**Product:** radio-controlled tracked flail mower

**Who needs it and why**
- Contractors who keep embankments, orchards and solar parks, buying through dealers.
- Their ground is too steep or too low for a ride-on mower, and hand crews are slow and at risk.

**Volume and cost**
- 120 machines a year.
- Making cost up to €16,000 each; special tooling up to €10,000 in all.

**What it must do**
- Cut 1,100 mm wide in tall grass and brambles.
- Cut height set from the remote: 40 mm or lower, up to 140 mm or more.
- Work on slopes of 40 degrees in any direction and turn on the spot.
- Travel at 5 km/h or more on the level.
- Run 2 hours at full power on one filling of petrol.

**Limits**
- At most 2.4 m long, 1.4 m wide and 0.9 m high, to pass gates and panel rows.
- At most 700 kg ready to work.
- 12 V electrics, to suit dealers' chargers and spares.
- Lashing and towing at both ends with 25 mm shackle pins.

**Safety and environment**
- CE marking. Rotor at rest within 5 seconds of a stop command.
- Lost radio or lost power stops cutting and travel, also on a slope.
- Stones held back on all sides of the rotor.
- 0 to 35 °C, dust, chaff and wet grass.
- Blades and other wearing parts changed by a dealer with hand tools.

**Maker**
- A farm-machinery firm with machining, welding, sheet and tube work, painting and assembly. Regular suppliers cover castings, forgings, mouldings, heat treatment, plating, hydraulics and electronics.

The designer's answer:

**What 40 degrees asks of the drive**

I size for the full 700 kg. Climbing takes 700 × 9.81 × sin 40° = 4.4 kN, and rolling at a tenth of the load on the ground adds 0.5 kN. An eleven-tooth sprocket on 72 mm track pitch has a pitch radius of 126 mm, so each track needs 4.9 / 2 × 0.126 = 310 N·m. A turn on the slope loads one track more than the other, so I want a wide margin.

At 5 km/h that climb is 6.9 kW. Electric track motors on the required 12 V would draw about 570 A, and a second, higher voltage breaks the brief. I choose hydrostatic drive: one 12 cm³ variable pump and one 300 cm³ wheel motor a side, rated 500 N·m and 600 peak. Each motor has a spring-applied brake, and its pump returns to neutral without current, so lost power should hold the mower on the slope.

Full pump flow gives 12 × 3,200 / 300 = 128 rpm, or 6.1 km/h. With a tenth lost to leakage, 5.5 km/h remains.

**Power to the rotor**

The engine is a bought 17.4 kW petrol V-twin with a vertical shaft. The shaft comes down through the deck and carries both the pump belt and the clutch pulley. The price is one bevel gearbox for the rotor.

A hydraulic rotor motor would be simpler to route, but at a typical 75% it delivers 13 kW. Three belts and a bevel pair at about 86% deliver 15 kW, so I take the belts. The pulleys give 3,200 × 155/150 × 140/160 = 2,890 rpm.

An electromagnetic clutch rated 170 N·m, against 52 N·m from the engine, sits on the crankshaft. Without current it brakes the rotor.

**Raising the head without tipping it**

Hinging the head just behind its housing, 414 mm from the rotor, would tip it 21 degrees for 125 mm of lift and open its front to stones. Long arms pivoted on the chassis, 914 mm from the rotor, need 7.9 degrees.

The gearbox output lies on the arms' pivot, so the belt along the right arm keeps its length as the head rises. Behind the grille's right cheek, a gap would leave the belt's straight run open to fingers. A folded 2 mm guard, welded under the belt cover, covers the run above and outside and rises with the head.

Two 4.5 kN self-locking actuators lift on a lever of at least 337 mm: 2 × 4.5 × 337 = 3,030 N·m, which I rate at 2,800. The lifted part, estimated at 170 kg and 0.85 m ahead of the pivot, needs 1,420. The front pins sit in 25 mm slots, so the skids can ride up over a rise.

Each arm is 8 mm S355 plate with a 5 mm flange along its top edge. On a side slope the head pulls sideways with 170 × 9.81 × sin 40° = 1.1 kN; the flange is there for that.

**Cutting**

Twenty-eight pairs of Y blades stand 38.1 mm apart. The outer tips reach 550.8 mm each side of the middle, a swath of 1,101.5 mm; at 38 mm apart it would be 1,099 mm, 1 mm short. Each side of the head keeps 4.2 mm of room. The tip radius is 170 mm and the tip speed 51 m/s.

One blade pulls 0.133 kg × 0.121 m × 303² = 1.5 kN. A pair on an M10 bolt in double shear gives 3.0 kN / (2 × 58 mm²) = 26 MPa. The blades are 5 mm 42CrMo4 at 46 HRC with both edges ground, so a worn one can be turned round.

Thirty-five chains hang behind the head, thirty-five at the front flap and fifteen at the tail.

**Frame and tracks**

Two 5 mm S355 walls, a 5 mm deck and two 60 × 60 × 4 cross beams make the chassis. The beams run out to 8 mm inner plates that carry the wheel motors. These plates stand 128 mm off the walls, and two ribs a side box them in.

Each idler sits in a fork that slides on a box tube and is set by an M16 screw over 50 mm. Wheels are turned barrels with laser-cut rims. Their bearing seats are bored after welding, because welding would pull a finished seat out of round.

Each wall has a 30 mm eye at both ends.

**Making 120 a year**

Ten thousand euros of tooling rules out a tank mould plus patterns for a cast head. Nearly everything is therefore laser-cut, folded and welded, which asks for flat blanks, few bends and notches that locate the pieces. Frame tubes are sawn. Shafts, pulleys and wheel barrels are turned.

The rotor is welded first; then its stubs are ground and it is balanced. Engine, pumps, motors, gearbox, actuators, tracks, belts, bearings, radio and cooler are bought. The control board is made to order.

**Fuel, heat and wiring**

The tank holds 23 litres. At an assumed 350 g/kWh the engine burns 17.4 × 0.35 / 0.745 = 8.2 l/h, so a filling lasts 2.8 hours. The outlet is in the middle of the floor, for slopes.

The 90 W/K oil cooler sheds 90 × (85 − 35) = 4.5 kW on the hottest day. The 6.9 kW climb at 70% efficiency loses 3.0 kW. Above 85 °C oil temperature the controller slows the tracks.

Leads leave the sealed control box through glands, and clutch, ignition, servos and actuators have their own fuses. The oil hoses drop through slots in the deck between pump and motor. The stop button and the radio receiver feed two separate relays, and either relay stops the engine.

**Assembly and service**

Onto the welded chassis go wheel motors, sprockets, wheels and forks. Engine, pumps and gearbox are lowered onto the deck, and the pulleys under it are fitted from below. Tanks, electrics, hoops and tail guard follow.

The head is built apart and joined by the arms. The actuators, grille and panels come next, and the tracks last.

The rotor enters the head from below through a slot in each side. Its two end bolts have their heads inward, so every blade comes off with the rotor in place. The cross shaft ends at its inner pulley, so the arm belt slips off over the free end.

**Check against the brief**

- Cutting width 1,100 mm: met as drawn, 1,101.5 mm between outer tips. Bending and welding can use up the 0.8 mm spare a side, so the outer lugs need a jig.
- Cut height: met, 35 to 160 mm.
- Slope of 40 degrees: missed for now, because the balance nose down isn't worked out. Drive torque is met for a straight climb, 310 of 500 N·m. A turn could put it all on one track, 620 against a peak of 600, so that load must be worked out too. Sideways, the centre of mass must stay below 563 / tan 40° = 671 mm; nearly the whole machine does. Nose down it would tip over the idlers, and the head hangs ahead of them, so the margin is smaller there. With the head raised, the centre of mass must lie more than tan 40° = 0.84 of its height behind the idlers' axles, with a reserve for a sudden stop. I must work that out before any slope trial; ballast at the tail, if needed, counts towards the 700 kg. Tilt, grip and engine oil supply on the slope are still to be tested.
- Turning on the spot: the tracks can run opposite ways; to be tested on the slope.
- Speed: 5.5 km/h calculated, to be tested.
- Two hours on a filling: 2.8 calculated, to be tested.
- Size: met, about 2,100 × 1,260 × 808 mm over chains, belt guard and intake cap.
- Mass: to be weighed. My budget is 550 kg, but the pieces add up to about 630. Petrol adds 17, which leaves about 50 of the 700 for oils and ballast.
- 12 V: met, mowing draws 21 A of the 12 V alternator's 30.
- Shackle pins: met, 30 mm eyes; all 6.9 kN on one gives 6,900 / (2 × 17 × 5) = 41 MPa.
- Rotor stop: about 0.23 kg·m² needs 0.23 × 303 / 5 = 14 N·m of braking; to be tested.
- Lost radio or power: clutch, pumps and brakes all fall to safe; to be tested. On 40 degrees each wheel brake must hold 280 N·m, a rating its supplier has yet to give.
- Stones and CE marking: missed as drawn. At the lowest cut the front chains end 140 mm above the ground and the rear ones 80, so both must grow longer, clear of the blades; then to be tested.
- Temperature, dust and wet: to be tested.
- Blade and belt changes with hand tools: to be tested at a dealer's.
- Cost: not costed; parts and welding jigs must be priced before release. Sheet weldments, standard bought units and the absence of moulds serve it.

I accept some weak spots. Climbing 40 degrees at 2 km/h takes about 4 kW from the engine and leaves the rotor's drive line 13.5, so the operator must slow down in heavy growth. The arms let the head shift by an estimated 3 mm on a side slope. One hazard I don't accept: between the arm belt's guard and the frame above it, a slot of about 40 mm stays, which the head needs to rise. ISO 13857 asks for 850 mm behind such a slot, more than the belt's whole run, so a guard that follows the head must close it before CE approval. The model has no ballast at the tail.

design.py (build123d, millimetres) builds the pieces and their assembly, and ends with product, the parts list, where each made piece names the folder of its shop programs. Its other words: bodies: what moves as one, the first standing still; joins: how the copies of a body hold; joints: a tree, each at 0 in the pose drawn; stops: copies that meet at the end of a range; loops: pins that close a linkage; couples: gears, screws, belts and cables; cables: drawn only; order: each copy with the way it comes from, and how far; show: about six seconds of the product at work; yearly: how many are made in a year; spec: the ratings, loads, sizes and flows of such a product; drives: what moves each axis; tools: tool points with their payload; unit: two parts of one bought reducer or screw. Part 1 of 6:

FILE: design.py
"""Radio-controlled tracked flail mower, 1100 mm cut, hydrostatic drive.

x points forward, y to the left; the origin lies on the floor under the sprocket axis.
Outlines are (x, z) as seen from the right: (x, z, r) is a rounded corner, [x, z] a point that an arc passes through.
Widths named _Y count from the centre plane.
"""
import math
from collections import namedtuple
from functools import cache

from build123d import *


# Standard parts
BOLT, CAP, BUTTON, GRUB, ROD, NUT, LOCKNUT = "ISO4017", "ISO4762", "ISO7380", "ISO4026", "ROD", "ISO4032", "ISO7040"
CLEAR = {3: 3.4, 4: 4.5, 5: 5.5, 6: 6.6, 8: 9, 10: 11, 12: 13.5, 14: 15.5, 16: 17.5}  # clearance holes
HEXAGON = {5: (8, 3.5, 4.7, 6.2), 6: (10, 4, 5.2, 7), 8: (13, 5.3, 6.8, 9.2), 10: (16, 6.4, 8.4, 11.4), 12: (18, 7.5, 10.8, 14.4), 14: (21, 8.8, 12.8, 17), 16: (24, 10, 14.8, 19.6)}  # spanner, head, nut, locknut
CAP_HEAD = {4: (7, 3), 6: (10, 5), 8: (13, 6), 10: (16, 8)}  # head diameter, key
BUTTON_HEAD = {3: (5.7, 1.65, 2), 5: (9.5, 2.75, 3), 6: (10.5, 3.3, 4), 8: (14, 4.4, 5), 10: (17.5, 5.5, 6)}  # head diameter, height, key
WELD_NUT = {6: (10, 5, 2.8), 8: (14, 6.5, 7.5)}  # DIN 928: side, height, grams
SKID_STUD, BEARING_STUD = (10, 20, 10.7), (12, 35, 13)  # ISO 13918 PT and RD: thread, length, collar
SHOULDER_SCREW = (12, 30, 10, 16, 18, 8, 6)  # ISO 7379: shoulder and its length, thread and its length, head and its height, key
BALL_BEARING = (20, 28.6, 47, 14)  # 6204-2RS: bore, inner ring, outside, width
WHEEL_SEAL, SEAL_GAP = (26, 47, 7), 1.5  # DIN 3760 A: shaft, bore, width; the grease room behind it
Unit = namedtuple("Unit", "length hub_d bolts hole flange height middle bore seat ring short outer rim")
UCF207 = Unit(117, 90, 92, 14, 16, 34, 19, 35, 72, 42.9, 17.5, 20, 46.1)
UCFL206 = Unit(148, 80, 117, 16, 14, 31, 18, 30, 62, 38.1, 15.9, 19, 39.7)
Key = namedtuple("Key", "width height length shaft hub")  # DIN 6885 A, with the depths of its two keyways
KEY_5, KEY_8, KEY_10, KEY_CRANK = Key(5, 5, 25, 3, 2.3), Key(8, 7, 25, 4, 3.3), Key(10, 8, 25, 5, 3.3), Key(6.35, 6.35, 25, 3.6, 3)
KEY_PLAY = 0.08  # in the width of a hub's keyway
Groove = namedtuple("Groove", "pitch_w above depth edge belt_h angle")  # ISO 4183; the angles are for SPA pulleys over 118 and SPB pulleys up to 190
SPA, SPB = Groove(11, 2.8, 13.8, 10, 10, 38), Groove(14, 3.5, 17.5, 12.5, 13, 34)
GROOVE_PITCH, TIE_BAND = 15, 2
CHAIN_WIRE, CHAIN_PITCH, CHAIN_WIDTH, CHAIN_LINKS = 4, 32, 16, 5  # DIN 5685 C

# Tracks and wheels
TRACK_Y, TRACK_WIDTH, TRACK_PITCH, TRACK_LINKS = 478, 230, 72, 38  # rubber track 230 x 72 x 38
TRACK_BAND, TRACK_EDGE, TRACK_LUG, TRACK_CORD, TRACK_FLAT = 24, 12, 28, 10, 56  # the cords lie TRACK_CORD inside the band, which thins beyond TRACK_FLAT
TRACK_HOLE, TRACK_HORN = (44, 18), (22, 14, 30)  # sprocket hole; horn height, inner and outer flank
FIRST_LUG = -14  # along the track from where it leaves the top of the sprocket
RUNWAY, TRACK_DENT = TRACK_BAND + TRACK_LUG, 0.5  # the wheels press into the rubber
SPROCKET, TEETH, SPROCKET_T, SPROCKET_BORE = (0, 258), 11, 15, 124
SPROCKET_R = TEETH * TRACK_PITCH / math.tau - TRACK_CORD
TOOTH_HEIGHT, TOOTH_ROOT, TOOTH_TIP = 22, 34, 14
HUB_Y, HUB_DISC_D, HUB_DISC_T, HUB_PILOT = 547, 186, 8, 61.5
STUD_CIRCLE, SPROCKET_BOLT_CIRCLE, HUB_TURN, SPROCKET_SPACER_D = 101.6, 155, 12, 22
ROLLER_R, SMALL_ROLLER_R, IDLER_R = 64, 56, 100
ROLLERS = [(120 + 169 * k, RUNWAY - TRACK_DENT + ROLLER_R) for k in range(3)]
FRONT_ROLLER, IDLER, CARRIER_X = (626, RUNWAY - TRACK_DENT + SMALL_ROLLER_R), (979, RUNWAY - TRACK_DENT + IDLER_R), 457
WHEEL_HUB_D, WHEEL_HUB_W, WHEEL_SEAT, RIM_SEAT_D = 64, 122, 38, 62  # the bearings start WHEEL_SEAT from the middle
WHEEL_BORE, BEARING_PRESS = 41, 0.015  # the seats are N7
RIM_T, RIM_Y, IDLER_T = 15, 37, 25  # a roller's two rims straddle the horns, the idler runs between them
AXLE_COLLAR_D, AXLE_THREAD, SLEEVE_BORE = 26, 20, 20.5

# Track frames
TRACK_PLATE_Y, TRACK_PLATE_T, INNER_PLATE_Y, INNER_PLATE_T = 555, 4, 406, 8
FRAME_GAP = TRACK_PLATE_Y - TRACK_PLATE_T - INNER_PLATE_Y
PLATE_REAR_FOLD, PLATE_FRONT_FOLD, PLATE_LIP = [(396, 267), (122, 305)], [(730, 220), (522, 249)], [(58, 88), (730, 88)]
PLATE_ROOF, PLATE_LIP_LEG, PLATE_LIP_ANGLE = 27, 19, 35
PLATE_LIP_CHAMFER = 20  # the lip's rear corner is cut back, so that the track passes under it on its rise to the sprocket
TRACK_PLATE = [*PLATE_LIP, *PLATE_FRONT_FOLD, (521, 245), (516, 246), (474, 262), [457, 280], (440, 267), (401, 262), (395, 263), *PLATE_REAR_FOLD,
               (118, 301), [127, 240], (36, 128), (20, 113, 6), (52, 91)]
PLATE_WINDOWS = [[(237, 268, 3), (339, 255, 3), (339, 186), [289, 198], (237, 186)], [(411, 242, 3), (503, 230, 3), (503, 190), [458, 200], (411, 190)],
                 [(589, 216, 3), (684, 204, 3), (684, 163), [630, 174], (589, 166)]]
PLATE_SLOT, PLATE_SPARE_HOLES = (167, 122, 38, 24), [(520, 225), (520, 186)]
TIES, TIE_BOLTS, TIE_PAD, TIE_WEB_T = [(204, 222), (372, 223)], (35, 61), (62, 83, 10), 6
TIE_HOLES = [(x + i * TIE_BOLTS[0] / 2, z + k * TIE_BOLTS[1] / 2) for x, z in TIES for i in (-1, 1) for k in (-1, 1)]
GUIDE_T, REAR_GUIDE, FRONT_GUIDE = 20, (566, 150, 238, (186, 225)), (704, 130, 230, (168, 202))  # x, bottom, top, bolts
GUIDE_HOLES = [(g[0], z) for g in (REAR_GUIDE, FRONT_GUIDE) for z in g[3]]
INNER_PLATE = [(70, 75, 20), (752, 75, 20), (752, 236, 10), (150, 318), (28, 356), [-100, 236], (-30, 160)]
SLIDE_SIZE, SLIDE_WALL, SLIDE_Z, SLIDE_REAR = 40, 4, 192, 536
FORK_BACK_X, FORK_BACK_T, FORK_T, FORK_Z = 858, 12, 8, (110, 219)
FORK_CHEEK = [(FORK_BACK_X, FORK_Z[0]), (980, FORK_Z[0], 8), (1001, 136, 8), (1001, 164, 8), (928, FORK_Z[1], 8), (FORK_BACK_X, FORK_Z[1])]
FORK_RIB_T, FORK_RIB_W, FORK_RIB_REAR, FORK_RIB_Z, FORK_RIB_KNEE = 5, 13, 822, (112, 176), 912
TENSION_Y, TENSION_Z, TENSION_TRAVEL = 523, 148, 50  # an M16 rod stands in the front guide, with a nut each side of the fork's seat

# Chassis
PLATE_BEND_R = 8  # inside, in 5 mm S355
WALL_Y, WALL_T, DECK_Z, DECK_T, BELLY_Z = 270, 5, 326, 5, 115
BEAMS_X, BEAM_SIZE, BEAM_WALL = (232, 715), 60, 4
LEDGE_X, LEDGE_Z, LEDGE_Y = (-90, 372), 375, 352
LEDGE_GUSSET, LEDGE_GUSSETS_X = (75, 60), (-46, 297)  # under the brace posts and the hoop
PEDESTAL_X, PEDESTAL_Z, PEDESTAL_Y, PEDESTAL_FOLD_X = (607, 700), 500, 194, 650  # the fold ends short, so that the arm belt rises past it
NOSE, NOSE_T = [(975, DECK_Z - DECK_T), (975, 230), (865, 120)], 4
TAIL_X, TAIL_PLATE_Z = -85, 160
BULKHEADS_X, BULKHEAD_Y, BULKHEAD_T, SHELF_Z, SHELF_Y, SHELF_T = (272, 600), 200, 3, 485, 215, 3
SHELF_BOLTS = [(x, y) for x in (BULKHEADS_X[0] + 16, BULKHEADS_X[1] - 16) for y in (-188, 188)]
BULKHEAD_LEG, LOOM_WINDOW = 18, (388, -36, 96, 40)
PULLEY_GUARD_X, PULLEY_GUARD_Z, PULLEY_GUARD_SCREWS, SHELF_WING_Y = (400, 600), 377, [(425, -226), (555, -226)], 240  # from the shelf down over the right wall
BELLY_TOP = BELLY_Z - WELD_NUT[8][1]
BELLY, BELLY_T, BELLY_BOLTS = (20, 860, 258), 2.5, [(x, y) for x in BEAMS_X for y in (-220, 220)]
HOSE_Y, HOSE_PITCH = 240, 23
MOTOR_PILOT, MOTOR_BOLT_CIRCLE, MOTOR_FLANGE, MOTOR_BODY = 108, 147.6, (132, 16), (105, 150)  # wheel mount of an orbital motor
UPPER_RIB, LOWER_RIB = (-36, 85, 200, 334), (-40, 202, 202, 172.5)  # they box each motor's plate to the wall: rear end, front end at the plate and at the wall, height
EYES, EYE_D, EYE_R = [(-120, 185), (1012, 268)], 30, 32  # for lashing and towing, in each wall

# Hoops, panels and tail
TUBE, TUBE_WALL, FOOT_T = 35, 3, 5
FLANK_Y, FLANK_Z, FLANK_LEAN, PANEL_YAW = 292, 540, 18, 4.7
HOOP_FOOT_X, HOOP_KNEE, HOOP_TOP = 297, (265, 560), (279, 193, 703)
BRACE_POST, BRACE_TOP_Z = (-56, 441), 600
FRONT_HOOP_X, FRONT_HOOP_FOOT_Y, FRONT_HOOP_TOP = 630, 247, (166, 689)
FOOT_Y, FOOT_BOLTS, FRONT_FOOT_BOLTS = 296, [(-26, 312), (200, 312), (352, 309)], [(618, 205), (639, 205)]
COVER_REAR, COVER_LENGTH, COVER_SLOPE, COVER_Y, COVER_FLANK, COVER_FOLD = (302, 690), 290, 2.6, (205, 178), 70, 58
RAIL_Y, RAIL_SIZE = 153, (25, 8)  # the battery lifts out between the rails
COVER_SCREWS = [(x, y) for x in (35, 255) for y in (-RAIL_Y, RAIL_Y)]
COVER_NOTCH, COVER_NOTCH_Y, COVER_HOLES = (115, 240), 110, [(110, -30), (165, -30)]  # the notch is on the left
BAR_SCREW_Y = -64  # through the front bar, for a clip of the loom; the clip is left out
PANEL_T, MESH_T, CARRIER_T, MESH_HOLE, MESH_PITCH = 2, 1.5, 4, 6, 9.5
SIDE_PANEL_CORNER = (300, 263, 606)
SIDE_PANEL = [(302, 606, 4), (586, 597, 4), (589, 497), (598, 428, 4), (339, 392, 4), (301, 535)]
SIDE_PANEL_SLOTS = [[(362, 532), [445, 572], (541, 572), (546, 544), [451, 551], (364, 529)], [(371, 494), [456, 528], (551, 525), (555, 498), [462, 505], (373, 491)],
                    [(381, 457), [467, 482], (557, 476), (562, 447), [473, 461], (383, 454)]]
SIDE_PANEL_BOLTS, SIDE_PANEL_SCREW = [(328, 576), (352, 424)], (568, 533)
REAR_PANEL = [(227, 559, 3), (259, 386, 3), (-30, 392, 3), (-33, 419, 3)]
REAR_PANEL_SLOTS = [[(24, 418), [94, 467], (208, 480), (214, 454), [104, 447], (26, 415)], [(48, 408), [124, 432], (222, 428), (225, 404), [130, 410], (50, 405)]]
REAR_PANEL_BOLTS, REAR_MESH_BOLTS = [(208, 538), (246, 399), (-17, 413)], [(190, 514), (10, 420)]
REAR_MESH, REAR_MESH_FIELD = [(202, 522, 4), (220, 482), (232, 398, 4), (2, 399, 4), (2, 427, 4)], [(24, 409), (218, 407), (208, 482), (150, 481), (90, 466), (24, 419)]
BOW = [(166, 586), [-30, 505], (-168, 345), (-141, 334), (-100, 388), (-55, 412), (238, 570), (240, 650, 3), (217, 622)]
BOW_T, BOW_RIM_W, BOW_RIM_T, BOW_SCREWS = 3, 28, 2, (70, 270)  # screws along the brace
TAIL_Y, TAIL_T, TAIL_BAR_T, TAIL_BOLTS = 200, 3, 4, [(220, 245), (220, 295)]
TAIL_BACK = [(-140, 432), (-200, 380), (-226, 300), (-230, 236)]
TAIL_CURTAIN, TAIL_CHAINS, TAIL_CHAIN_PITCH, TAIL_CHAIN_SWING = (-244, 208), 15, 25, 20  # x of the rod, top of its bar

# Engine and drive line
CRANK, CRANK_D, CRANK_SHOULDER, CRANK_END, CRANK_KEYS, ENGINE_BOLT_CIRCLE = (114, 0), 28.575, 311, 201, (294, 245), 254  # 1 1/8 inch vertical shaft
CRANK_BOLT_D = 11.11  # 7/16-20 UNF
AIR_CLEANER, AIR_CLEANER_D, AIR_CLEANER_Y, INTAKE = (-143, 650), 140, (-120, 180), (-80, 100, 808)
SILENCER, SILENCER_D, SILENCER_LENGTH, HEAT_SHIELD = (-140, 335), 90, 370, (10, 1, 85, 250)  # the shield: air gap, thickness, and the angles that it covers
PUMP_X, PUMP_Y, PUMP_SHAFT_D, PUMP_BOLTS, PUMP_PILOT, PUMP_PORT_Z = 355, 125, 15, 106, 55, 448
PUMP_BELT_Z, CLUTCH_BELT_Z, ARM_BELT_Y = 293.5, 225, 243.5
GEARBOX_NECK, OUTPUT_END_Y = 195, 249  # the output pulley slides 15 inward, so that its belt passes the chassis wall
PUMP_PULLEY_D, CLUTCH_PULLEY_D, INPUT_PULLEY_D, ARM_PULLEY_D, TOP_PULLEY_D, ROTOR_PULLEY_D = 125, 155, 150, 132, 140, 160  # pitch diameters
PULLEY_HUB, PULLEY_RECESS, PUMP_KEY_Z = 16, (52, 8), 280
GEARBOX_IN_D, GEARBOX_FEET = 25, [(-68, 28), (68, 28), (-52, -168), (52, -168)]
CLUTCH_STOP_X, CLUTCH_STOP = 16, (20, 5, 262)
CLUTCH_LEAD, GROMMET = (CRANK[0], -175), (8.2, 20, 23, 3)  # where it passes the deck; bore, groove, outside, lip
TENSIONER_ARM, TENSIONER_W, TENSIONER_BODY_D, TENSIONER_PAD_T = 100, 32, 40, 10
# Tensioners: the roller's centre, the bearing of its pivot from there, and its diameter, which is about that of the drive's small pulley.
# With the roller off, each belt has 34 or more of slack to pass over its rims; swung on, the roller takes up 27 or more of stretch.
PUMP_TENSIONER, CLUTCH_TENSIONER = ((215, 116), 190, 125), ((289, 73), -30, 150)
ARM_TENSIONER, SIDE_TENSIONER = ((954, 403), -20, 125), ((1240, 291), -60, 140)

# Tanks and electrics
TANK = [(665, DECK_Z + 3), (665, 628), (905, 614), (975, 500), (975, DECK_Z + 3)]  # 23 litres
TANK_Y, TANK_T, TANK_BASE, TANK_BASE_T = 138, 2, (632, 1000, 146), 3
TANK_BOLTS = [(x, y) for x in (646, 988) for y in (-110, 110)]
FILLER_X, FILLER_D, FILLER_BORE, FILLER_H, FILLER_PITCH = 731, 48, 38, 36, 2
FUEL_OUTLET, OUTLET_BOSS = (820, 0), (24, 12, 20)  # in the middle of the floor, which stays wet down to 3 litres on 40 degrees; outside, thread, length
FUEL_RISER, FUEL_HOSE_D = (617, 40), 10  # where the hose comes up through the deck
RESERVOIR, RESERVOIR_SIZE = (515, 140), (140, 150, 142)
HEAD_TANK_Y, HEAD_TANK_Z, HYDRAULIC_FILLER_X = (78, 122), (72, 172), -95  # on the reservoir, outboard of the shelf
COOLER, COOLER_SIZE, COOLER_FAN, COOLER_PORT_Y = (1042, 0), (44, 330, 200), (186, 46), 146.5  # behind the grille; its hoses pass between the two tanks
OIL_TANK, OIL_TANK_SIZE, OIL_FILLER = (810, 207), (290, 104, 128), (95, 34, 220)  # the filler rises outboard of the left actuator
CONTROL_BOX, CONTROL_BOX_SIZE, CONTROL_BOX_WALL, CONTROL_LID = (440, -145), (240, 120, 100), 4, 20
GLANDS, GLAND_Z = [(k - 4) * 23 for k in range(9)], 34
GLAND_SEATS = [(x, GLAND_Z) for x in GLANDS] + [(GLANDS[6], GLAND_Z + 26)]  # the supply's minus lead has a gland above its plus lead
BOARD, BOARD_HOLES, BOARD_Z = (200, 80, 1.6), [(x, y) for x in (-95, 0, 95) for y in (-34, 22)], 12
BOARD_Y = -14  # from the middle of its box
BATTERY, BATTERY_SIZE, BATTERY_POLES = (497, 60), (196, 130, 160), (72, 44)
CLAMP_SPAN, CLAMP_W, CLAMP_T = 142, 18, 5
BATTERY_STOP = (10, 25, 8)  # width, reach along the sides, thickness
RECEIVER, RECEIVER_SIZE = (345, 118), (80, 130, 60)
AERIAL, AERIAL_SIZE, AERIAL_STUD, AERIAL_TAB_T = (157, 183), (70, 30, 14), (10, 16), 3  # along the top cover, and its y
AERIAL_SOCKET, ISOLATOR = (22, 52, 30), (20, 7, 156)  # on the receiver and on the fuse box, from the middle of each
FUSE_BOX, FUSE_BOX_SIZE, CASE_EAR = (500, 178), (100, 52, 70), 4
CABLE_POST_X, CABLE_POST_Y, CABLE_POST_Z = 298, (168, 194), 590  # its two grommets carry the starter's leads
STOP_BUTTON = (240, 36)  # along and down the left flank of the top cover

# Lift arms and grille
PIVOT, PIVOT_D, LIFT = (495, 330), 30, 7.9  # 7.9 degrees raise the cut from 35 to 160
ARM_Y, ARM_T, ARM_BOSS = 345, 8, (80, 35)
PIVOT_BUSH, PIVOT_PRESS, PIVOT_COLLAR_D, PIVOT_DOUBLER = (34, 30), 0.045, 50, (190, 90, 8)
ARM_SLOPE, ARM_TOP = 17.7, 680  # the top edge, and its length
ARM_FLANGE_T, ARM_FLANGE_W, ARM_FLANGE_TAPER = 5, (32, 58), (150, 435)  # the tail is narrow, so that it rises past the side panel
ARM = [(760, 284, 200), (1140, 392, 12), (1176, 512, 6), (1206, 528, 3)]  # the lower edge and the nose
ARM_WINDOWS = [[(600, 380, 8), (776, 433, 14), (846, 326, 8), (752, 303, 8), (640, 305, 8)], [(786, 440, 8), (951, 493, 12), (1029, 400, 8), (860, 345, 14)]]
ARM_PORTHOLE = (575, 330, 26)
ARM_MESH = [(540, 300, 6), (756, 293), (1040, 382, 6), (1040, 412), (972, 514, 6), (540, 376, 6)]
ARM_MESH_BOLTS, ARM_SPARE_HOLES = [(684, 415), (944, 499), (1026, 386)], [(564, 372), (725, 427), (991, 511)]
ARM_BOLTS = [(1078, 526), (1075, 410), (1154, 540), (1124, 420)]
CHEEK_Y, CHEEK_T, RIB_T, RIBS = 275, 4, 3, 8
GRILLE_FOOT, GRILLE_FOOT_T, GRILLE_FOOT_BOLTS = (1352, 1448), 4, [(1400, y) for y in (-175, -58, 58, 175)]
GRILLE_RODS, GRILLE_ROD_D, GRILLE_BOLT = [(1004, 587), (1335, 457)], 12, (1045, 572)
CHEEK_WINDOW, CHEEK_MESH_BOLTS = [(740, 573, 5), (914, 582, 30), (968, 541, 3), (812, 493, 4)], [(726, 574), (975, 556)]
CHEEK_MESH = [(708, 581, 6), (930, 594, 10), (988, 564, 6), (988, 530, 4), (800, 482, 6)]
BELT_COVER_FOLD, BELT_COVER_W = [(731, 481), (1089, 576)], 36  # over the arm belt, on the screws of the right cheek's mesh
BELT_COVER = [*BELT_COVER_FOLD, (1087, 584, 3), (963, 568, 6), (958, 550, 4), (748, 495, 4), (738, 585, 8), (713, 585, 8)]
ARM_BELT_GUARD_X, ARM_BELT_GUARD = (704, 800), (40, 80, 28)  # the two ends of its skirt; the skirt's depth, the roof's reach behind it, and the roof's width
PULLEY_HOOD = [(1005, 551), (1114, 579), (1182, 533), (1182, 444)]  # round the arm belt's front pulley, from the belt cover to the head's beam
HOOD_TONGUE = (91, 22)  # length and width, beside the belt cover
ACTUATOR_REAR, ACTUATOR_FRONT, ACTUATOR_Y = (677, 632), (985, 497), 198.5
ACTUATOR_STROKE, ACTUATOR_EYE, ACTUATOR_SLOT, ACTUATOR_PIN = 50, 30, 9, 12  # its end switches stop the head at its lowest and at 8.3 degrees
HEAD_FLOAT = 25  # the front pins hang in slots, so that the skids can ride 70 up over a rise

# Flail head
ROTOR, CROSS_SHAFT, CROSS_SHAFT_D = (1400, 205), (1100, 490), 30
CROSS_SHAFT_BODY = (36, 350)  # diameter and inner end; the top pulley and its bearing are clamped against its outer end
HEAD_Y, HEAD_SIDE_T, SHELL_T, HEAD_TOP = 561, 6, 4, 412
SHELL = [(1130, 238), (1180, 238), (1180, 300), (1290, HEAD_TOP), (1500, HEAD_TOP), (1600, 326)]
HEAD_SIDE_LOWER = [(1492, 418), (1680, 256), (1740, 224, 6), (1741, 134, 6), (1520, 42, 30), (1290, 42, 30), (1180, 115, 10), (1172, 222, 6), (1126, 226, 8)]
HEAD_SIDE_LEFT_TOP = [(1126, 260, 8), (1286, 418, 10)]
HEAD_SIDE_RIGHT_TOP = [(1126, 284), (1005, 455, 8), (1005, 517, 8), (1062, 587, 8), (1128, 587, 8), (1180, 574, 8), (1432, 418)]
ROTOR_SLOT = 48  # the rotor goes in from below; a filler on each skid then closes the slot up to the bearing
UPRIGHT_T, OUTER_UPRIGHT_T, HEAD_BEAM, HEAD_BEAM_D, HEAD_BEAM_WALL = 8, 12, (1200, 420), 48.3, 4
UPRIGHT_CAP, UPRIGHT_CAP_W, UPRIGHT_CAP_HOLE = [(1144, 572), (1400, HEAD_TOP)], 56, 165
OUTER_UPRIGHT = [*UPRIGHT_CAP, SHELL[3], SHELL[2], (1180, 262), (960, 300, 8), (960, 330, 4), (1048, 362), (1048, 425), (1022, 468, 10), (1022, 512, 10), (1048, 538, 6), (1138, 567)]
INNER_UPRIGHT = [(1330, HEAD_TOP), SHELL[3], SHELL[2], (1180, 262), (1020, 342, 20), (1020, 446, 20), (974, 485), [969, 500], (980, 512), (1012, 524, 10), (1028, 588, 10), (1070, 586, 20)]
SHAFT_COVER_T, SHAFT_COVER_Y = 2, (356, 545)
SHAFT_COVER = [(1378, HEAD_TOP + SHAFT_COVER_T), (1340, HEAD_TOP + SHAFT_COVER_T), (1104, 551), (1062, 524), (1062, 440), (1178, 302), (1178, 256)]
SHAFT_COVER_SCREWS = ((1362, 274), (400, 500))  # x on the top and z on the back of the shell; their two y
COVER_TAB, COVER_BOSS_D = (140, 28, 15), 20  # how far down the cover's slope, width, height of its bolt
ROTOR_TUBE_D, ROTOR_TUBE_WALL, ROTOR_TUBE_Y, ROTOR_DISC_T, ROTOR_DISC_Y = 114.3, 5, 540, 10, (532, 460)  # two discs carry each stub
STUB_D, STUB_Y, ROTOR_VENT = 45, (445, 548), 14  # the inner end of both stubs, and the idle one's shoulder
ROTOR_DISC_PLAY, PLUG_D, PLUG_ANGLES = 0.4, 10, (101, 221, 341)  # the tube is cold-drawn, so that its bore centres the discs; the inner ones are plug-welded
WEIGHT_R, WEIGHT_ANGLE, WEIGHT_T = (27, 47), 90, 15  # two on each end disc, drawn opposite; on the balancing machine they are turned toward the light side, and then welded
SHAFT_RELIEF = (3, 0.4)  # width and depth, at a shoulder that a bearing is clamped against
FLAILS, FLAIL_PITCH, FLAIL_R, FLAIL_STEP, FIRST_FLAIL = 28, 38.1, 82, 3 * 360 / 14, -10
LUG_T, LUG_R, LUG_BASE, LUG_GAP, FLAIL_BUSH_D = 8, 17, 56, 11, 16
BLADE_T, BLADE_W, BLADE_ROOT, BLADE_LEG, BLADE_FOLD, BLADE_BEND_R, BLADE_LAND, BLADE_BEVEL = 5, 35, 43, 45, 40, 10, 0.8, 30
GUARD_Y, GUARD_T = 650, 2
GUARD = [(1009, 457), (1205, 180), (1427, 82), (1531, 184), (1426, 395), (1126, 583), (1064, 580), (1009, 515)]
GUARD_POSTS, GUARD_POST_D, GUARD_POST_THREAD = [(1225, 501), (1408, 385), (1510, 187), (1230, 187), (1094, 368)], 16, 18
GUARD_SLOTS, GUARD_SLOT_W = ([(1043, 495), (1082, 536), (1132, 549)], [(1100, 419), (1120, 444), (1144, 458)], 7), 4.5  # first, last, count
SHIELD, SHIELD_T, SHIELD_W = [(1178, 569), (1434, 409), (1517, 368)], 5, 82
GUSSET, RUNNER = [(1540, 186), (1645, 204)], [(1200, 172), (1330, 114)]
SKID_T, SKID_SOLE = 5, 22
SKID_RAMP_FOLD, SKID_SOLE_FOLD = [(1528, 48), (1729, 134)], [(1290, 38), (1512, 38)]
SKID = [(1196, 72, 10), (1282, 42), (1289, 43), *SKID_SOLE_FOLD, (1513, 44), (1525, 53), *SKID_RAMP_FOLD, (1731, 218, 6), (1702, 219, 8), (1684, 197), (1544, 118), (1430, 70, 10), (1305, 112), (1227, 125, 14), (1196, 96, 10)]
SKID_BOLTS, SKID_SPARE_HOLE = [(1267, 100), (1709, 188), (1500, 76)], (1576, 112)  # weld studs, since a nut inside would meet the blades
FLAP_PIVOT, FLAP_STOP, FLAP_T, FLAP_CHEEK_Y, FLAP_CHEEK_T = (1521, 275), (1608, 238), 3, 567, 4
FLAP, FLAP_LIP, FLAP_LIP_ANGLE = [(1583, 353), (1665, 302), (1758, 296)], (34, 58), 62  # lip height at its ends and in the middle
FLAP_BOLTS = [(1621, 346), (1672, 321), (1744, 315)]
FLAP_CHEEK = [(1504, 295), [1496, 267], (1524, 249), (1585, 244.5), (1625, 244.5), (1757, 286, 6), (1768, 312, 4), (1759, 329, 4), (1669, 333, 20), (1600, 369, 10), (1570, 369, 8)]
END_WASHER, FLAP_PIN, FLAP_STOP_PIN, FLAP_SWING = (10.5, 50, 3), (20, 13), (13, 14), 19  # the pins go through the head's sides
HEAD_CHAINS, HEAD_CHAIN_PITCH, REAR_CURTAIN_X, FRONT_CURTAIN_X, CURTAIN_ROD_D = 35, 31, 1158, 1728, 6
CHAIN_STOP, CHAIN_STOP_D = (1192, 122), 16  # keeps the rear chains out of the blades when the mower backs


# ---------------------------------------------------------------- ways of drawing

UP, DOWN, RIGHT, LEFT, AHEAD, BACK = (0, 0, 1), (0, 0, -1), (0, -1, 0), (0, 1, 0), (1, 0, 0), (-1, 0, 0)
SIDES = (-1, 1)  # right, left
STANDING = (Align.CENTER, Align.CENTER, Align.MIN)


def polar(radius, angle, centre=(0, 0)):
    return centre[0] + radius * math.cos(math.radians(angle)), centre[1] + radius * math.sin(math.radians(angle))


def ring_of(diameter, count, first=0, centre=(0, 0)):
    return [polar(diameter / 2, first + k * 360 / count, centre) for k in range(count)]


def row_of(count, pitch):
    return [(k - (count - 1) / 2) * pitch for k in range(count)]


def heading(a, b):
    return math.degrees(math.atan2(b[1] - a[1], b[0] - a[0]))


def height_on(a, b, x):
    return a[1] + (x - a[0]) * (b[1] - a[1]) / (b[0] - a[0])


def outline(points):
    """A face from corners (x, y), rounded corners (x, y, r) and points [x, y] that an arc passes through."""
    spots, runs = [Vector(p[0], p[1]) for p in points], []
    for k, p in enumerate(points):
        here = spots[k]
        if isinstance(p, list):
            runs.append((None, here, None))
        elif len(p) == 3:
            back, on = (spots[k - 1] - here).normalized(), (spots[(k + 1) % len(points)] - here).normalized()
            half = math.radians(back.get_angle(on)) / 2
            cut = p[2] / math.tan(half)
            runs.append((here + back * cut, here + (back + on).normalized() * (p[2] / math.sin(half) - p[2]), here + on * cut))
        else:
            runs.append((here, None, here))
    edges = []
    for k, (start, middle, end) in enumerate(runs):
        before, after = runs[k - 1][2], runs[(k + 1) % len(runs)][0]
        if middle is not None:
            edges.append(Edge.make_three_point_arc(before if start is None else start, middle, after if end is None else end))
        if end is not None and after is not None and (after - end).length > 1e-6:
            edges.append(Edge.make_line(end, after))
    face = Face(Wire(edges))
    return face if face.normal_at().Z > 0 else -face


def shifted(points, by, closed=False):
    """A polyline moved to its left, with mitred corners."""
    spots, out = [Vector(*p) for p in points], []
    for k, here in enumerate(spots):
        ways = [(spots[(i + 1) % len(spots)] - spots[i]).normalized() for i in (k - 1, k) if closed or 0 <= i < len(spots) - 1]
        normals = [Vector(-w.Y, w.X) for w in ways]
        mitre = (normals[0] + normals[-1]) / (1 + normals[0].dot(normals[-1]))
        out.append((here.X + by * mitre.X, here.Y + by * mitre.Y))
    return out


def folded(points, t, r=None):
    """The section of a folded sheet: one face follows the points, and the metal lies to their right."""
    r, near, far = r or t, list(points), shifted(points, -t)
    for k in range(1, len(points) - 1):
        left = math.sin(math.radians(heading(points[k], points[k + 1]) - heading(points[k - 1], points[k]))) > 0
        near[k], far[k] = (*near[k], r if left else r + t), (*far[k], r + t if left else r)
    return outline(near + far[::-1])


def fold_axis(plane, a, b, t, angle, r=None):
    start, end = (plane.from_local_coords((*p, t + (r or t) if angle > 0 else -(r or t))) for p in (a, b))
    return Axis(end, start - end) if angle > 0 else Axis(start, end - start)


def leg_plane(plane, a, b, t, angle, r=None):
    """Where the leg of a flange lies: x runs from a to b and y away from the bend; z points into the metal."""
    axis, start = fold_axis(plane, a, b, t, angle, r), plane.from_local_coords((*a, t))
    turned = lambda v: v.rotate(Axis((0, 0, 0), axis.direction), abs(angle))
    return Plane(axis.position + turned(start - axis.position), turned(plane.from_local_coords((*b, t)) - start), turned(-plane.z_dir))


def flange(plane, a, b, t, angle, leg, r=None):
    """A bend and its leg on the edge a to b of a sheet that stands t high on the plane, left of that edge. leg: a length, or an outline on leg_plane."""
    length = math.dist(a, b)
    shape = outline(leg if isinstance(leg, list) else [(0, 0), (length, 0), (length, leg), (0, leg)])
    root = Face(Wire.make_polygon([plane.from_local_coords((*p, h)) for p, h in ((a, 0), (b, 0), (b, t), (a, t))]))
    flat = leg_plane(plane, a, b, t, angle, r)
    return Solid.revolve(root, abs(angle), fold_axis(plane, a, b, t, angle, r)).fuse(Solid.extrude(flat * shape, flat.z_dir * t))


def side_view(datum):
    """The sketch plane of a piece whose origin is the datum; its thickness goes to the right."""
    return Plane((-datum[0], 0, -datum[1]), AHEAD, RIGHT)


def plan_view(datum):
    return Plane((-datum[0], -datum[1], 0), AHEAD, UP)


def holes(points, d):
    """Round holes in the open sketch."""
    with Locations(*[tuple(p[:2]) for p in points]):
        Circle(d / 2, mode=Mode.SUBTRACT)


def window(points):
    add(outline(points), mode=Mode.SUBTRACT)


def perforated(points, fields):
    """A face with staggered holes, whose centres lie in any of the convex fields."""
    def inside(p, field):
        turns = [(b[0] - a[0]) * (p[1] - a[1]) - (b[1] - a[1]) * (p[0] - a[0]) for a, b in zip(field, field[1:] + field[:1])]
        return min(turns) > 0 or max(turns) < 0
    xs, ys, rise = [p[0] for f in fields for p in f], [p[1] for f in fields for p in f], MESH_PITCH * math.sin(math.pi / 3)
    grid = [(min(xs) + (i + k % 2 / 2) * MESH_PITCH, min(ys) + k * rise) for k in range(int((max(ys) - min(ys)) / rise) + 1) for i in range(int((max(xs) - min(xs)) / MESH_PITCH) + 1)]
    return Face(outline(points).outer_wire(), [Wire.make_circle(MESH_HOLE / 2, Plane((*p, 0))) for p in grid if any(inside(p, f) for f in fields)])


def peg(point, way, d, length, mode=Mode.ADD):
    """A round boss on the open part, from a point along a direction."""
    add(Solid.make_cylinder(d / 2, length, Plane(point, z_dir=way)), mode=mode)


def bore(points, way, d, depth):
    """Holes in the open part, from each point along a direction."""
    add([Solid.make_cylinder(d / 2, depth, Plane(p, z_dir=way)) for p in points], mode=Mode.SUBTRACT)


def block(x, y, z, corner=0, mode=Mode.ADD):
    """A block on the open part between three pairs of limits, with its upright edges rounded."""
    foot = outline([(u, v, corner) if corner else (u, v) for u, v in ((x[0], y[0]), (x[1], y[0]), (x[1], y[1]), (x[0], y[1]))])
    add(Solid.extrude(Pos(0, 0, z[0]) * foot, (0, 0, z[1] - z[0])), mode=mode)


def about(half):
    return -half, half


def turned(profile):
    """The half section (radius, z) of a round piece, to be revolved about z."""
    return Plane.XZ * outline(profile)


def onto(plane, points):
    """Side-view points, carried across onto a leaning plane."""
    out = []
    for p in points:
        seen = Vector(p[0], 0, p[1])
        local = plane.to_local_coords(seen + Vector(LEFT) * ((plane.origin - seen).dot(plane.z_dir) / plane.z_dir.Y))
        out.append(type(p)((local.X, local.Y, *p[2:])))
    return out


def across(v):
    return Vector(v.X, -v.Y, v.Z)


Member = namedtuple("Member", "start end up start_cut end_cut")  # a length of tube: its centre line, and the normals of its two saw cuts


def member_plane(member):
    along = (member.end - member.start).normalized()
    return Plane(member.start, along, member.up - along * member.up.dot(along))


def member_cuts(member):
    """The two saw cuts in the member's own coordinates, both facing along it."""
    plane = member_plane(member)
    normals = [plane.to_local_coords(plane.origin + n) for n in (member.start_cut, member.end_cut)]
    return [Plane((x, 0, 0), z_dir=n if n.X > 0 else -n) for x, n in zip((0, (member.end - member.start).length), normals)]


def mitre(a, b, c):
    return ((b - a).normalized() + (c - b).normalized()).normalized()


def other_hand(member):
    return Member(*map(across, member))


def sawn(member, w=TUBE, h=TUBE, wall=TUBE_WALL, spots=(), d=6):
    """Box tube, or flat bar without a wall, along x; holes of diameter d at spots (x, y, +1 or -1 for the top or bottom face)."""
    start, end = member_cuts(member)
    with BuildPart() as tube:
        with BuildSketch(Plane.YZ.offset(-2 * w)):
            if wall:
                RectangleRounded(w, h, 1.5 * wall)
                RectangleRounded(w - 2 * wall, h - 2 * wall, 0.5 * wall, mode=Mode.SUBTRACT)
            else:
                Rectangle(w, h)
        extrude(amount=end.origin.X + 4 * w)
        split(bisect_by=start, keep=Keep.TOP)
        split(bisect_by=end, keep=Keep.BOTTOM)
        for x, y, face in spots:
            bore([(x, y, face * h / 2)], (0, 0, -face), d, wall + 1 if wall else h)
    return tube.part


def belt_runs(wheels):
    """The straights of a belt that goes anticlockwise round wheels (x, y, r); a negative r presses on its back. Each is (start, end, direction)."""
    runs = []
    for a, b in zip(wheels, wheels[1:] + wheels[:1]):
        way = heading(a, b) - math.degrees(math.asin((b[2] - a[2]) / math.dist(a[:2], b[:2])))
        runs.append((polar(a[2], way - 90, a), polar(b[2], way - 90, b), way))
    return runs


def belt_wraps(wheels):
    runs = belt_runs(wheels)
    return [math.copysign((math.copysign(1, w[2]) * (runs[k][2] - runs[k - 1][2])) % 360, w[2]) for k, w in enumerate(wheels)]


def belt_length(wheels):
    return sum(math.dist(a, b) for a, b, _ in belt_runs(wheels)) + sum(math.radians(turn) * w[2] for turn, w in zip(belt_wraps(wheels), wheels))


def belt_outline(wheels):
    points = []
    for (start, end, way), turn, wheel in zip(belt_runs(wheels), belt_wraps(wheels), wheels):
        points += [list(polar(wheel[2], way - 90 - turn / 2, wheel)), start, end]
    return outline(points)


def belt_sweep(wheels, section):
    """Adds a belt to the open part; the section is (outward from the pitch line, z)."""
    for (start, end, way), turn, wheel in zip(belt_runs(wheels), belt_wraps(wheels), wheels):
        face = Plane((*start, 0), (*polar(1, way - 90), 0), (*polar(1, way + 180), 0)) * outline(section)
        add(Solid.extrude(face, Vector(*end) - Vector(*start)))
        add(Solid.revolve(face, abs(turn), Axis((*wheel[:2], 0), DOWN if turn > 0 else UP)))


def along_belt(wheels, distance):
    """Point and direction at a distance along a belt, from where it leaves its first wheel."""
    runs, wraps = belt_runs(wheels), belt_wraps(wheels)
    distance %= belt_length(wheels)
    for k, (start, end, way) in enumerate(runs):
        if distance <= math.dist(start, end):
            return polar(distance, way, start), way
        distance -= math.dist(start, end)
        wheel, turn = wheels[(k + 1) % len(wheels)], wraps[(k + 1) % len(wheels)]
        if distance <= math.radians(turn) * wheel[2] + 1e-9:
            way += math.degrees(distance / wheel[2])
            return polar(wheel[2], way - 90, wheel), way
        distance -= math.radians(turn) * wheel[2]


# ---------------------------------------------------------------- layout worked out from the sizes

TRACK_WHEELS = [(*SPROCKET, SPROCKET_R + TRACK_CORD), (*ROLLERS[0], ROLLER_R - TRACK_DENT + TRACK_CORD), (*IDLER, IDLER_R - TRACK_DENT + TRACK_CORD)]
TOP_RUN = belt_runs(TRACK_WHEELS)[2]
CARRIER = (CARRIER_X, height_on(*TOP_RUN[:2], CARRIER_X) + (SMALL_ROLLER_R - TRACK_DENT + TRACK_CORD) / math.cos(math.radians(TOP_RUN[2])))
FIRST_BAR = -math.radians(belt_wraps(TRACK_WHEELS)[0]) * TRACK_WHEELS[0][2] - FIRST_LUG
FIRST_TOOTH = along_belt(TRACK_WHEELS, FIRST_BAR + TRACK_PITCH / 2)[1] - 90
WHEELS = [*ROLLERS, FRONT_ROLLER, CARRIER, IDLER]
BEARING_SPAN = 2 * (WHEEL_SEAT + BALL_BEARING[3])
AXLE_COLLAR = TRACK_Y - INNER_PLATE_Y - BEARING_SPAN / 2
MOTOR_BOLTS = ring_of(MOTOR_BOLT_CIRCLE, 4, 45, SPROCKET)
SPROCKET_SPACER = (SPROCKET_SPACER_D, CLEAR[10], HUB_Y - TRACK_Y - SPROCKET_T / 2)  # sleeves: outside, bore, length
AXLE_SLEEVE, BEARING_SPACER = ((AXLE_COLLAR_D, SLEEVE_BORE, length) for length in (FRAME_GAP - AXLE_COLLAR - BEARING_SPAN, 2 * WHEEL_SEAT))
FLAIL_BUSH = (FLAIL_BUSH_D, 10.2, LUG_GAP)
WALL_IN, DECK_UNDER, SHELF_TOP, HEAD_IN = WALL_Y - WALL_T, DECK_Z - DECK_T, SHELF_Z + SHELF_T, HEAD_Y - HEAD_SIDE_T

FLANK = Plane((0, -FLANK_Y, FLANK_Z), AHEAD, Vector(RIGHT).rotate(Axis.X, -FLANK_LEAN))
PANEL_PLANE = Plane((SIDE_PANEL_CORNER[0], -SIDE_PANEL_CORNER[1], SIDE_PANEL_CORNER[2]), Vector(AHEAD).rotate(Axis.Z, PANEL_YAW), FLANK.z_dir.rotate(Axis.Z, PANEL_YAW))
COVER_PLANE = Plane((COVER_REAR[0], 0, COVER_REAR[1]), Vector(AHEAD).rotate(Axis.Y, COVER_SLOPE), Vector(UP).rotate(Axis.Y, COVER_SLOPE))
COVER_CORNERS = [(0, -COVER_Y[0]), (COVER_LENGTH, -COVER_Y[1]), (COVER_LENGTH, COVER_Y[1]), (0, COVER_Y[0])]
COVER_LEFT_FLANK = leg_plane(Plane.XY, *COVER_CORNERS[2:], PANEL_T, -COVER_FOLD)
FOOT_TOP = LEDGE_Z + FOOT_T


def on_flank(x, z):
    """A point on the centre line of a tube whose outer face lies in the flank."""
    inner = FLANK.offset(-TUBE / 2)
    return inner.from_local_coords(onto(inner, [(x, z)])[0])


def hoop_members():
    foot, knee = on_flank(HOOP_FOOT_X, FOOT_TOP), on_flank(*HOOP_KNEE)
    corner = Vector(HOOP_TOP[0], -HOOP_TOP[1], HOOP_TOP[2] - TUBE / 2)
    lower = Member(foot, knee, FLANK.z_dir, Vector(UP), mitre(foot, knee, corner))
    upper = Member(knee, corner, Vector(AHEAD).cross(corner - knee).normalized(), lower.end_cut, mitre(knee, corner, across(corner)))
    top = Member(corner, across(corner), Vector(UP), upper.end_cut, across(upper.end_cut))
    base, elbow = on_flank(BRACE_POST[0], FOOT_TOP), on_flank(*BRACE_POST)
    aim_at, face = knee + (corner - knee) * ((BRACE_TOP_Z - knee.Z) / (corner.Z - knee.Z)), member_plane(upper).y_dir
    post = Member(base, elbow, FLANK.z_dir, Vector(UP), mitre(base, elbow, aim_at))
    way = (aim_at - elbow).normalized()
    brace = Member(elbow, aim_at - way * (TUBE / 2 / abs(way.dot(face))), FLANK.z_dir, post.end_cut, face)
    low, high = Vector(FRONT_HOOP_X, -FRONT_HOOP_FOOT_Y, PEDESTAL_Z + FOOT_T), Vector(FRONT_HOOP_X, -FRONT_HOOP_TOP[0], FRONT_HOOP_TOP[1] - TUBE / 2)
    leg = Member(low, high, Vector(AHEAD), Vector(UP), mitre(low, high, across(high)))
    bar = Member(high, across(high), Vector(AHEAD), leg.end_cut, across(leg.end_cut))
    under = COVER_PLANE.offset(-RAIL_SIZE[1] / 2).origin
    ends = [under + COVER_PLANE.x_dir * ((x - under.X) / COVER_PLANE.x_dir.X) for x in (HOOP_TOP[0] + TUBE / 2, FRONT_HOOP_X - TUBE / 2)]
    return lower, upper, top, post, brace, leg, bar, Member(*ends, Vector(UP), Vector(AHEAD), Vector(AHEAD))


LOWER_LEG, UPPER_LEG, HOOP_BAR, POST, BRACE, FRONT_LEG, FRONT_BAR, RAIL = hoop_members()
BOW_PLANE = member_plane(BRACE).offset(-TUBE / 2 - WELD_NUT[6][1])
BOW_ARC = Edge.make_three_point_arc(*[tuple(p) for p in onto(BOW_PLANE, BOW[:3])])
BOW_RIM_R, BOW_RIM_TURN = BOW_ARC.radius - 3, math.degrees(BOW_ARC.length / BOW_ARC.radius) - 3

ENGINE_BOLTS = ring_of(ENGINE_BOLT_CIRCLE, 4, 45, CRANK)
PUMPS = [(PUMP_X, s * PUMP_Y) for s in SIDES]
PUMP_HOLES = [(x + s * PUMP_BOLTS / 2, y) for x, y in PUMPS for s in SIDES]
GEARBOX_HOLES = [(PIVOT[0] + x, y) for x, y in GEARBOX_FEET]
RESERVOIR_FEET, OIL_TANK_FEET, COOLER_FEET = [(-45, -45), (45, 45)], [(-110, 0), (110, 0)], [(0, y) for y in about(COOLER_PORT_Y)]
OIL_HOLES = [(c[0] + x, c[1] + y) for c, feet in ((RESERVOIR, RESERVOIR_FEET), (OIL_TANK, OIL_TANK_FEET), (COOLER, COOLER_FEET)) for x, y in feet]
BOX_FEET, BOX_CORNERS = [(-128, 0), (128, 0)], [(x, y) for x in about(CONTROL_BOX_SIZE[0] / 2 - 8) for y in about(CONTROL_BOX_SIZE[1] / 2 - 8)]
SHELF_SCREWS = ([(CONTROL_BOX[0] + x, CONTROL_BOX[1] + y) for x, y in BOX_FEET] + [(RECEIVER[0], RECEIVER[1] + y) for y in about(RECEIVER_SIZE[1] / 2 + 9)]
                + [(FUSE_BOX[0] + x, FUSE_BOX[1]) for x in about(FUSE_BOX_SIZE[0] / 2 + 9)])
CLAMP_RODS = [(BATTERY[0], BATTERY[1] + y) for y in about(CLAMP_SPAN / 2)]

RING_TOP = {unit: unit.middle - unit.short + unit.ring for unit in (UCF207, UCFL206)}
RING_FOOT_Y = {unit: HEAD_Y + unit.middle - unit.short for unit in RING_TOP}
TWIN_W = 2 * SPA.edge + GROOVE_PITCH
SIDE_BELT_Y = HEAD_Y + RING_TOP[UCF207] + TWIN_W / 2
SHAFT_END_Y = SIDE_BELT_Y + TWIN_W / 2 - PULLEY_RECESS[1] - 0.5
INNER_UPRIGHT_Y, OUTER_UPRIGHT_Y = ACTUATOR_Y + UPRIGHT_T / 2, ARM_Y - ARM_T
RIB_PITCH = (2 * INNER_UPRIGHT_Y + RIB_T) / (RIBS - 1)  # the outer ribs lie on the inner uprights
CROSS_SHAFT_LENGTH = round(SHAFT_END_Y - ARM_BELT_Y + TWIN_W / 2)  # it ends with the arm pulley, so that the belt comes off over its end
CROSS_SHAFT_KEYS = (KEY_8.length / 2 + 1, SHAFT_END_Y - ARM_BELT_Y + 2)  # from its right end
ROTOR_BEARING_BOLTS = [(ROTOR[0] + x, ROTOR[1] + z) for x in about(UCF207.bolts / 2) for z in about(UCF207.bolts / 2)]
SHAFT_BEARING_BOLTS = [(CROSS_SHAFT[0] + x, CROSS_SHAFT[1]) for x in about(UCFL206.bolts / 2)]
GRILLE_FOOT_Z = HEAD_TOP + GRILLE_FOOT_T

ACTUATOR_LENGTH = math.dist(ACTUATOR_REAR, ACTUATOR_FRONT)
ACTUATOR_SHUT, ROD_FORK = ACTUATOR_LENGTH - ACTUATOR_STROKE, 30 + HEAD_FLOAT
FRONT_CURTAIN = (FRONT_CURTAIN_X, height_on(*FLAP[1:], FRONT_CURTAIN_X) + CURTAIN_ROD_D / 2 + 0.01)
REAR_CURTAIN = (REAR_CURTAIN_X, SHELL[0][1] + CURTAIN_ROD_D / 2)
TAIL_ROD = (TAIL_CURTAIN[0], TAIL_CURTAIN[1] + CURTAIN_ROD_D / 2)


def pivot_of(tensioner):
    return polar(TENSIONER_ARM, tensioner[1], tensioner[0])


def roller_of(tensioner, groove, band=0):
    return (*tensioner[0], -tensioner[2] / 2 - groove.above - band)


PUMP_BELT = [(*CRANK, PUMP_PULLEY_D / 2), *[(*p, PUMP_PULLEY_D / 2) for p in PUMPS], roller_of(PUMP_TENSIONER, SPA, TIE_BAND + 0.5)]
CLUTCH_BELT = [(*CRANK, CLUTCH_PULLEY_D / 2), (PIVOT[0], 0, INPUT_PULLEY_D / 2), roller_of(CLUTCH_TENSIONER, SPB)]
ARM_BELT = [(*PIVOT, ARM_PULLEY_D / 2), roller_of(ARM_TENSIONER, SPA, TIE_BAND + 0.5), (*CROSS_SHAFT, ARM_PULLEY_D / 2)]
SIDE_BELT = [(*CROSS_SHAFT, TOP_PULLEY_D / 2), roller_of(SIDE_TENSIONER, SPA, TIE_BAND + 0.5), (*ROTOR, ROTOR_PULLEY_D / 2)]
TENSIONER_REACH = {belt: reach - TENSIONER_PAD_T for belt, reach in (
    ("pump", DECK_UNDER - PUMP_BELT_Z), ("clutch", DECK_UNDER - CLUTCH_BELT_Z), ("arm", ARM_BELT_Y - INNER_UPRIGHT_Y), ("side", SIDE_BELT_Y - HEAD_Y))}


# ---------------------------------------------------------------- tracks and their frames

@cache
def make_track():
    length, width = TRACK_HOLE
    horn, inner, outer = TRACK_HORN
    step, crown, back = belt_length(TRACK_WHEELS) / TRACK_LINKS, RUNWAY - TRACK_CORD, TRACK_BAND - TRACK_CORD
    level = lambda depth, half, y: Wire.make_polygon([(-half, -depth, y[0]), (half, -depth, y[0]), (half, -depth, y[1]), (-half, -depth, y[1])])
    link = [Solid.make_loft([level(back - 2, 12, (s * 20, s * (TRACK_WIDTH / 2 - 1))), level(crown, 6, (s * 28, s * (TRACK_WIDTH / 2 - 30)))]) for s in SIDES]
    link += [Solid.make_loft([level(2 - TRACK_CORD, 13, (s * inner, s * (outer + 4))), level(-TRACK_CORD - horn, 7, (s * (inner + 2), s * (outer - 2)))]) for s in SIDES]
    stations = lambda first: [Location((*p, 0), way) for p, way in (along_belt(TRACK_WHEELS, first + k * step) for k in range(TRACK_LINKS))]
    half = [(-TRACK_CORD, TRACK_FLAT), (back - TRACK_EDGE, TRACK_WIDTH / 2), (back, TRACK_WIDTH / 2)]
    with BuildPart() as track:
        belt_sweep(TRACK_WHEELS, half + [(r, -z) for r, z in half[::-1]])
        with Locations(*stations(FIRST_BAR + step / 2)):
            Box(length, 2 * TRACK_BAND, width, mode=Mode.SUBTRACT)  # sprocket holes between the core bars
        add([place * solid for place in stations(FIRST_BAR) for solid in link])  # tread lugs and guide horns
    return track.part


@cache
def make_sprocket():
    tooth = lambda r, w: math.degrees(math.asin(w / 2 / r))
    root, tip, rim = SPROCKET_R - 0.1, SPROCKET_R + TOOTH_HEIGHT, []
    for k in range(TEETH):
        a = FIRST_TOOTH + k * 360 / TEETH
        rim += [polar(root, a - tooth(root, TOOTH_ROOT)), (*polar(tip, a - tooth(tip, TOOTH_TIP)), 6), (*polar(tip, a + tooth(tip, TOOTH_TIP)), 6),
                polar(root, a + tooth(root, TOOTH_ROOT)), list(polar(root, a + 180 / TEETH))]
    with BuildPart() as sprocket:
        with BuildSketch():
            add(outline(rim))
            holes([(0, 0)], SPROCKET_BORE)
            holes(ring_of(SPROCKET_BOLT_CIRCLE, 6, HUB_TURN), 10)
        extrude(amount=SPROCKET_T / 2, both=True)
    return sprocket.part


@cache
def make_hub_disc():
    with BuildPart() as disc:
        with BuildSketch():
            Circle(HUB_DISC_D / 2)
            holes([(0, 0)], HUB_PILOT + 0.5)
            holes(ring_of(STUD_CIRCLE, 4, HUB_TURN), CLEAR[12])
            holes(ring_of(SPROCKET_BOLT_CIRCLE, 6, HUB_TURN), CLEAR[10])
        extrude(amount=HUB_DISC_T / 2, both=True)
    return disc.part


def sleeve_profile(d, hole, length, c=0.4):
    return [(hole / 2, 0), (d / 2 - c, 0), (d / 2, c), (d / 2, length - c), (d / 2 - c, length), (hole / 2, length)]


def sleeve(d, hole, length):
    with BuildPart() as part:
        revolve(turned(sleeve_profile(d, hole, length)), Axis.Z)
    return part.part


@cache
def make_sprocket_spacer():
    return sleeve(*SPROCKET_SPACER)


def wheel_barrel_profile(stock=0):
    """Outside and bore, each from -z to +z. Each end has a shoulder for a rim, and a seat for a 6204 bearing and its seal; stock: on the seat's radius."""
    hub, spigot, end, seat = WHEEL_HUB_D / 2, RIM_SEAT_D / 2, WHEEL_HUB_W / 2, (BALL_BEARING[2] - BEARING_PRESS) / 2 - stock
    outside = [(hub, RIM_Y), (spigot, RIM_Y), (spigot, end - 0.5), (spigot - 0.5, end)]
    inside = [(WHEEL_BORE / 2, WHEEL_SEAT), (seat, WHEEL_SEAT), (seat, end - 0.6 - stock), (seat + 0.6 + stock, end)]
    return [[(r, -z) for r, z in half[::-1]] + half for half in (outside, inside)]


@cache
def make_wheel_barrel():
    outside, inside = wheel_barrel_profile()
    with BuildPart() as barrel:
        revolve(turned(outside + inside[::-1]), Axis.Z)
    return barrel.part


def flat_ring(hole, d, t):
    with BuildPart() as ring:
        with BuildSketch():
            Circle(d / 2)
            holes([(0, 0)], hole)
        extrude(amount=t)
    return ring.part


@cache
def make_roller_rim():
    return flat_ring(RIM_SEAT_D + 0.3, 2 * ROLLER_R, RIM_T)


@cache
def make_small_rim():
    return flat_ring(RIM_SEAT_D + 0.3, 2 * SMALL_ROLLER_R, RIM_T)


@cache
def make_idler():
    return flat_ring(WHEEL_HUB_D + 0.3, 2 * IDLER_R, IDLER_T)


def axle_profile():
    """Between its two bearing seats the axle is eased, so that the first bearing slides on."""
    collar, seat, end, width = AXLE_COLLAR_D / 2, BALL_BEARING[0] / 2, FRAME_GAP - 0.3, BALL_BEARING[3]
    near, far = AXLE_COLLAR + width + 1, AXLE_COLLAR + BEARING_SPAN - width - 1
    return [(collar - 0.5, 0), (collar, 0.5), (collar, AXLE_COLLAR), (seat, AXLE_COLLAR), (seat, near), (seat - 0.2, near + 2), (seat - 0.2, far - 2), (seat, far), (seat, end - 1), (seat - 1, end)]


@cache
def make_wheel_axle():
    profile = axle_profile()
    with BuildPart() as axle:
        revolve(turned([(0, 0), *profile, (0, profile[-1][1])]), Axis.Z)
        bore([(0, 0, 0)], UP, 10, AXLE_THREAD)
        bore([(0, 0, profile[-1][1])], DOWN, 10, AXLE_THREAD)
    return axle.part


@cache
def make_axle_sleeve():
    return sleeve(*AXLE_SLEEVE)


@cache
def make_bearing_spacer():
    return sleeve(*BEARING_SPACER)
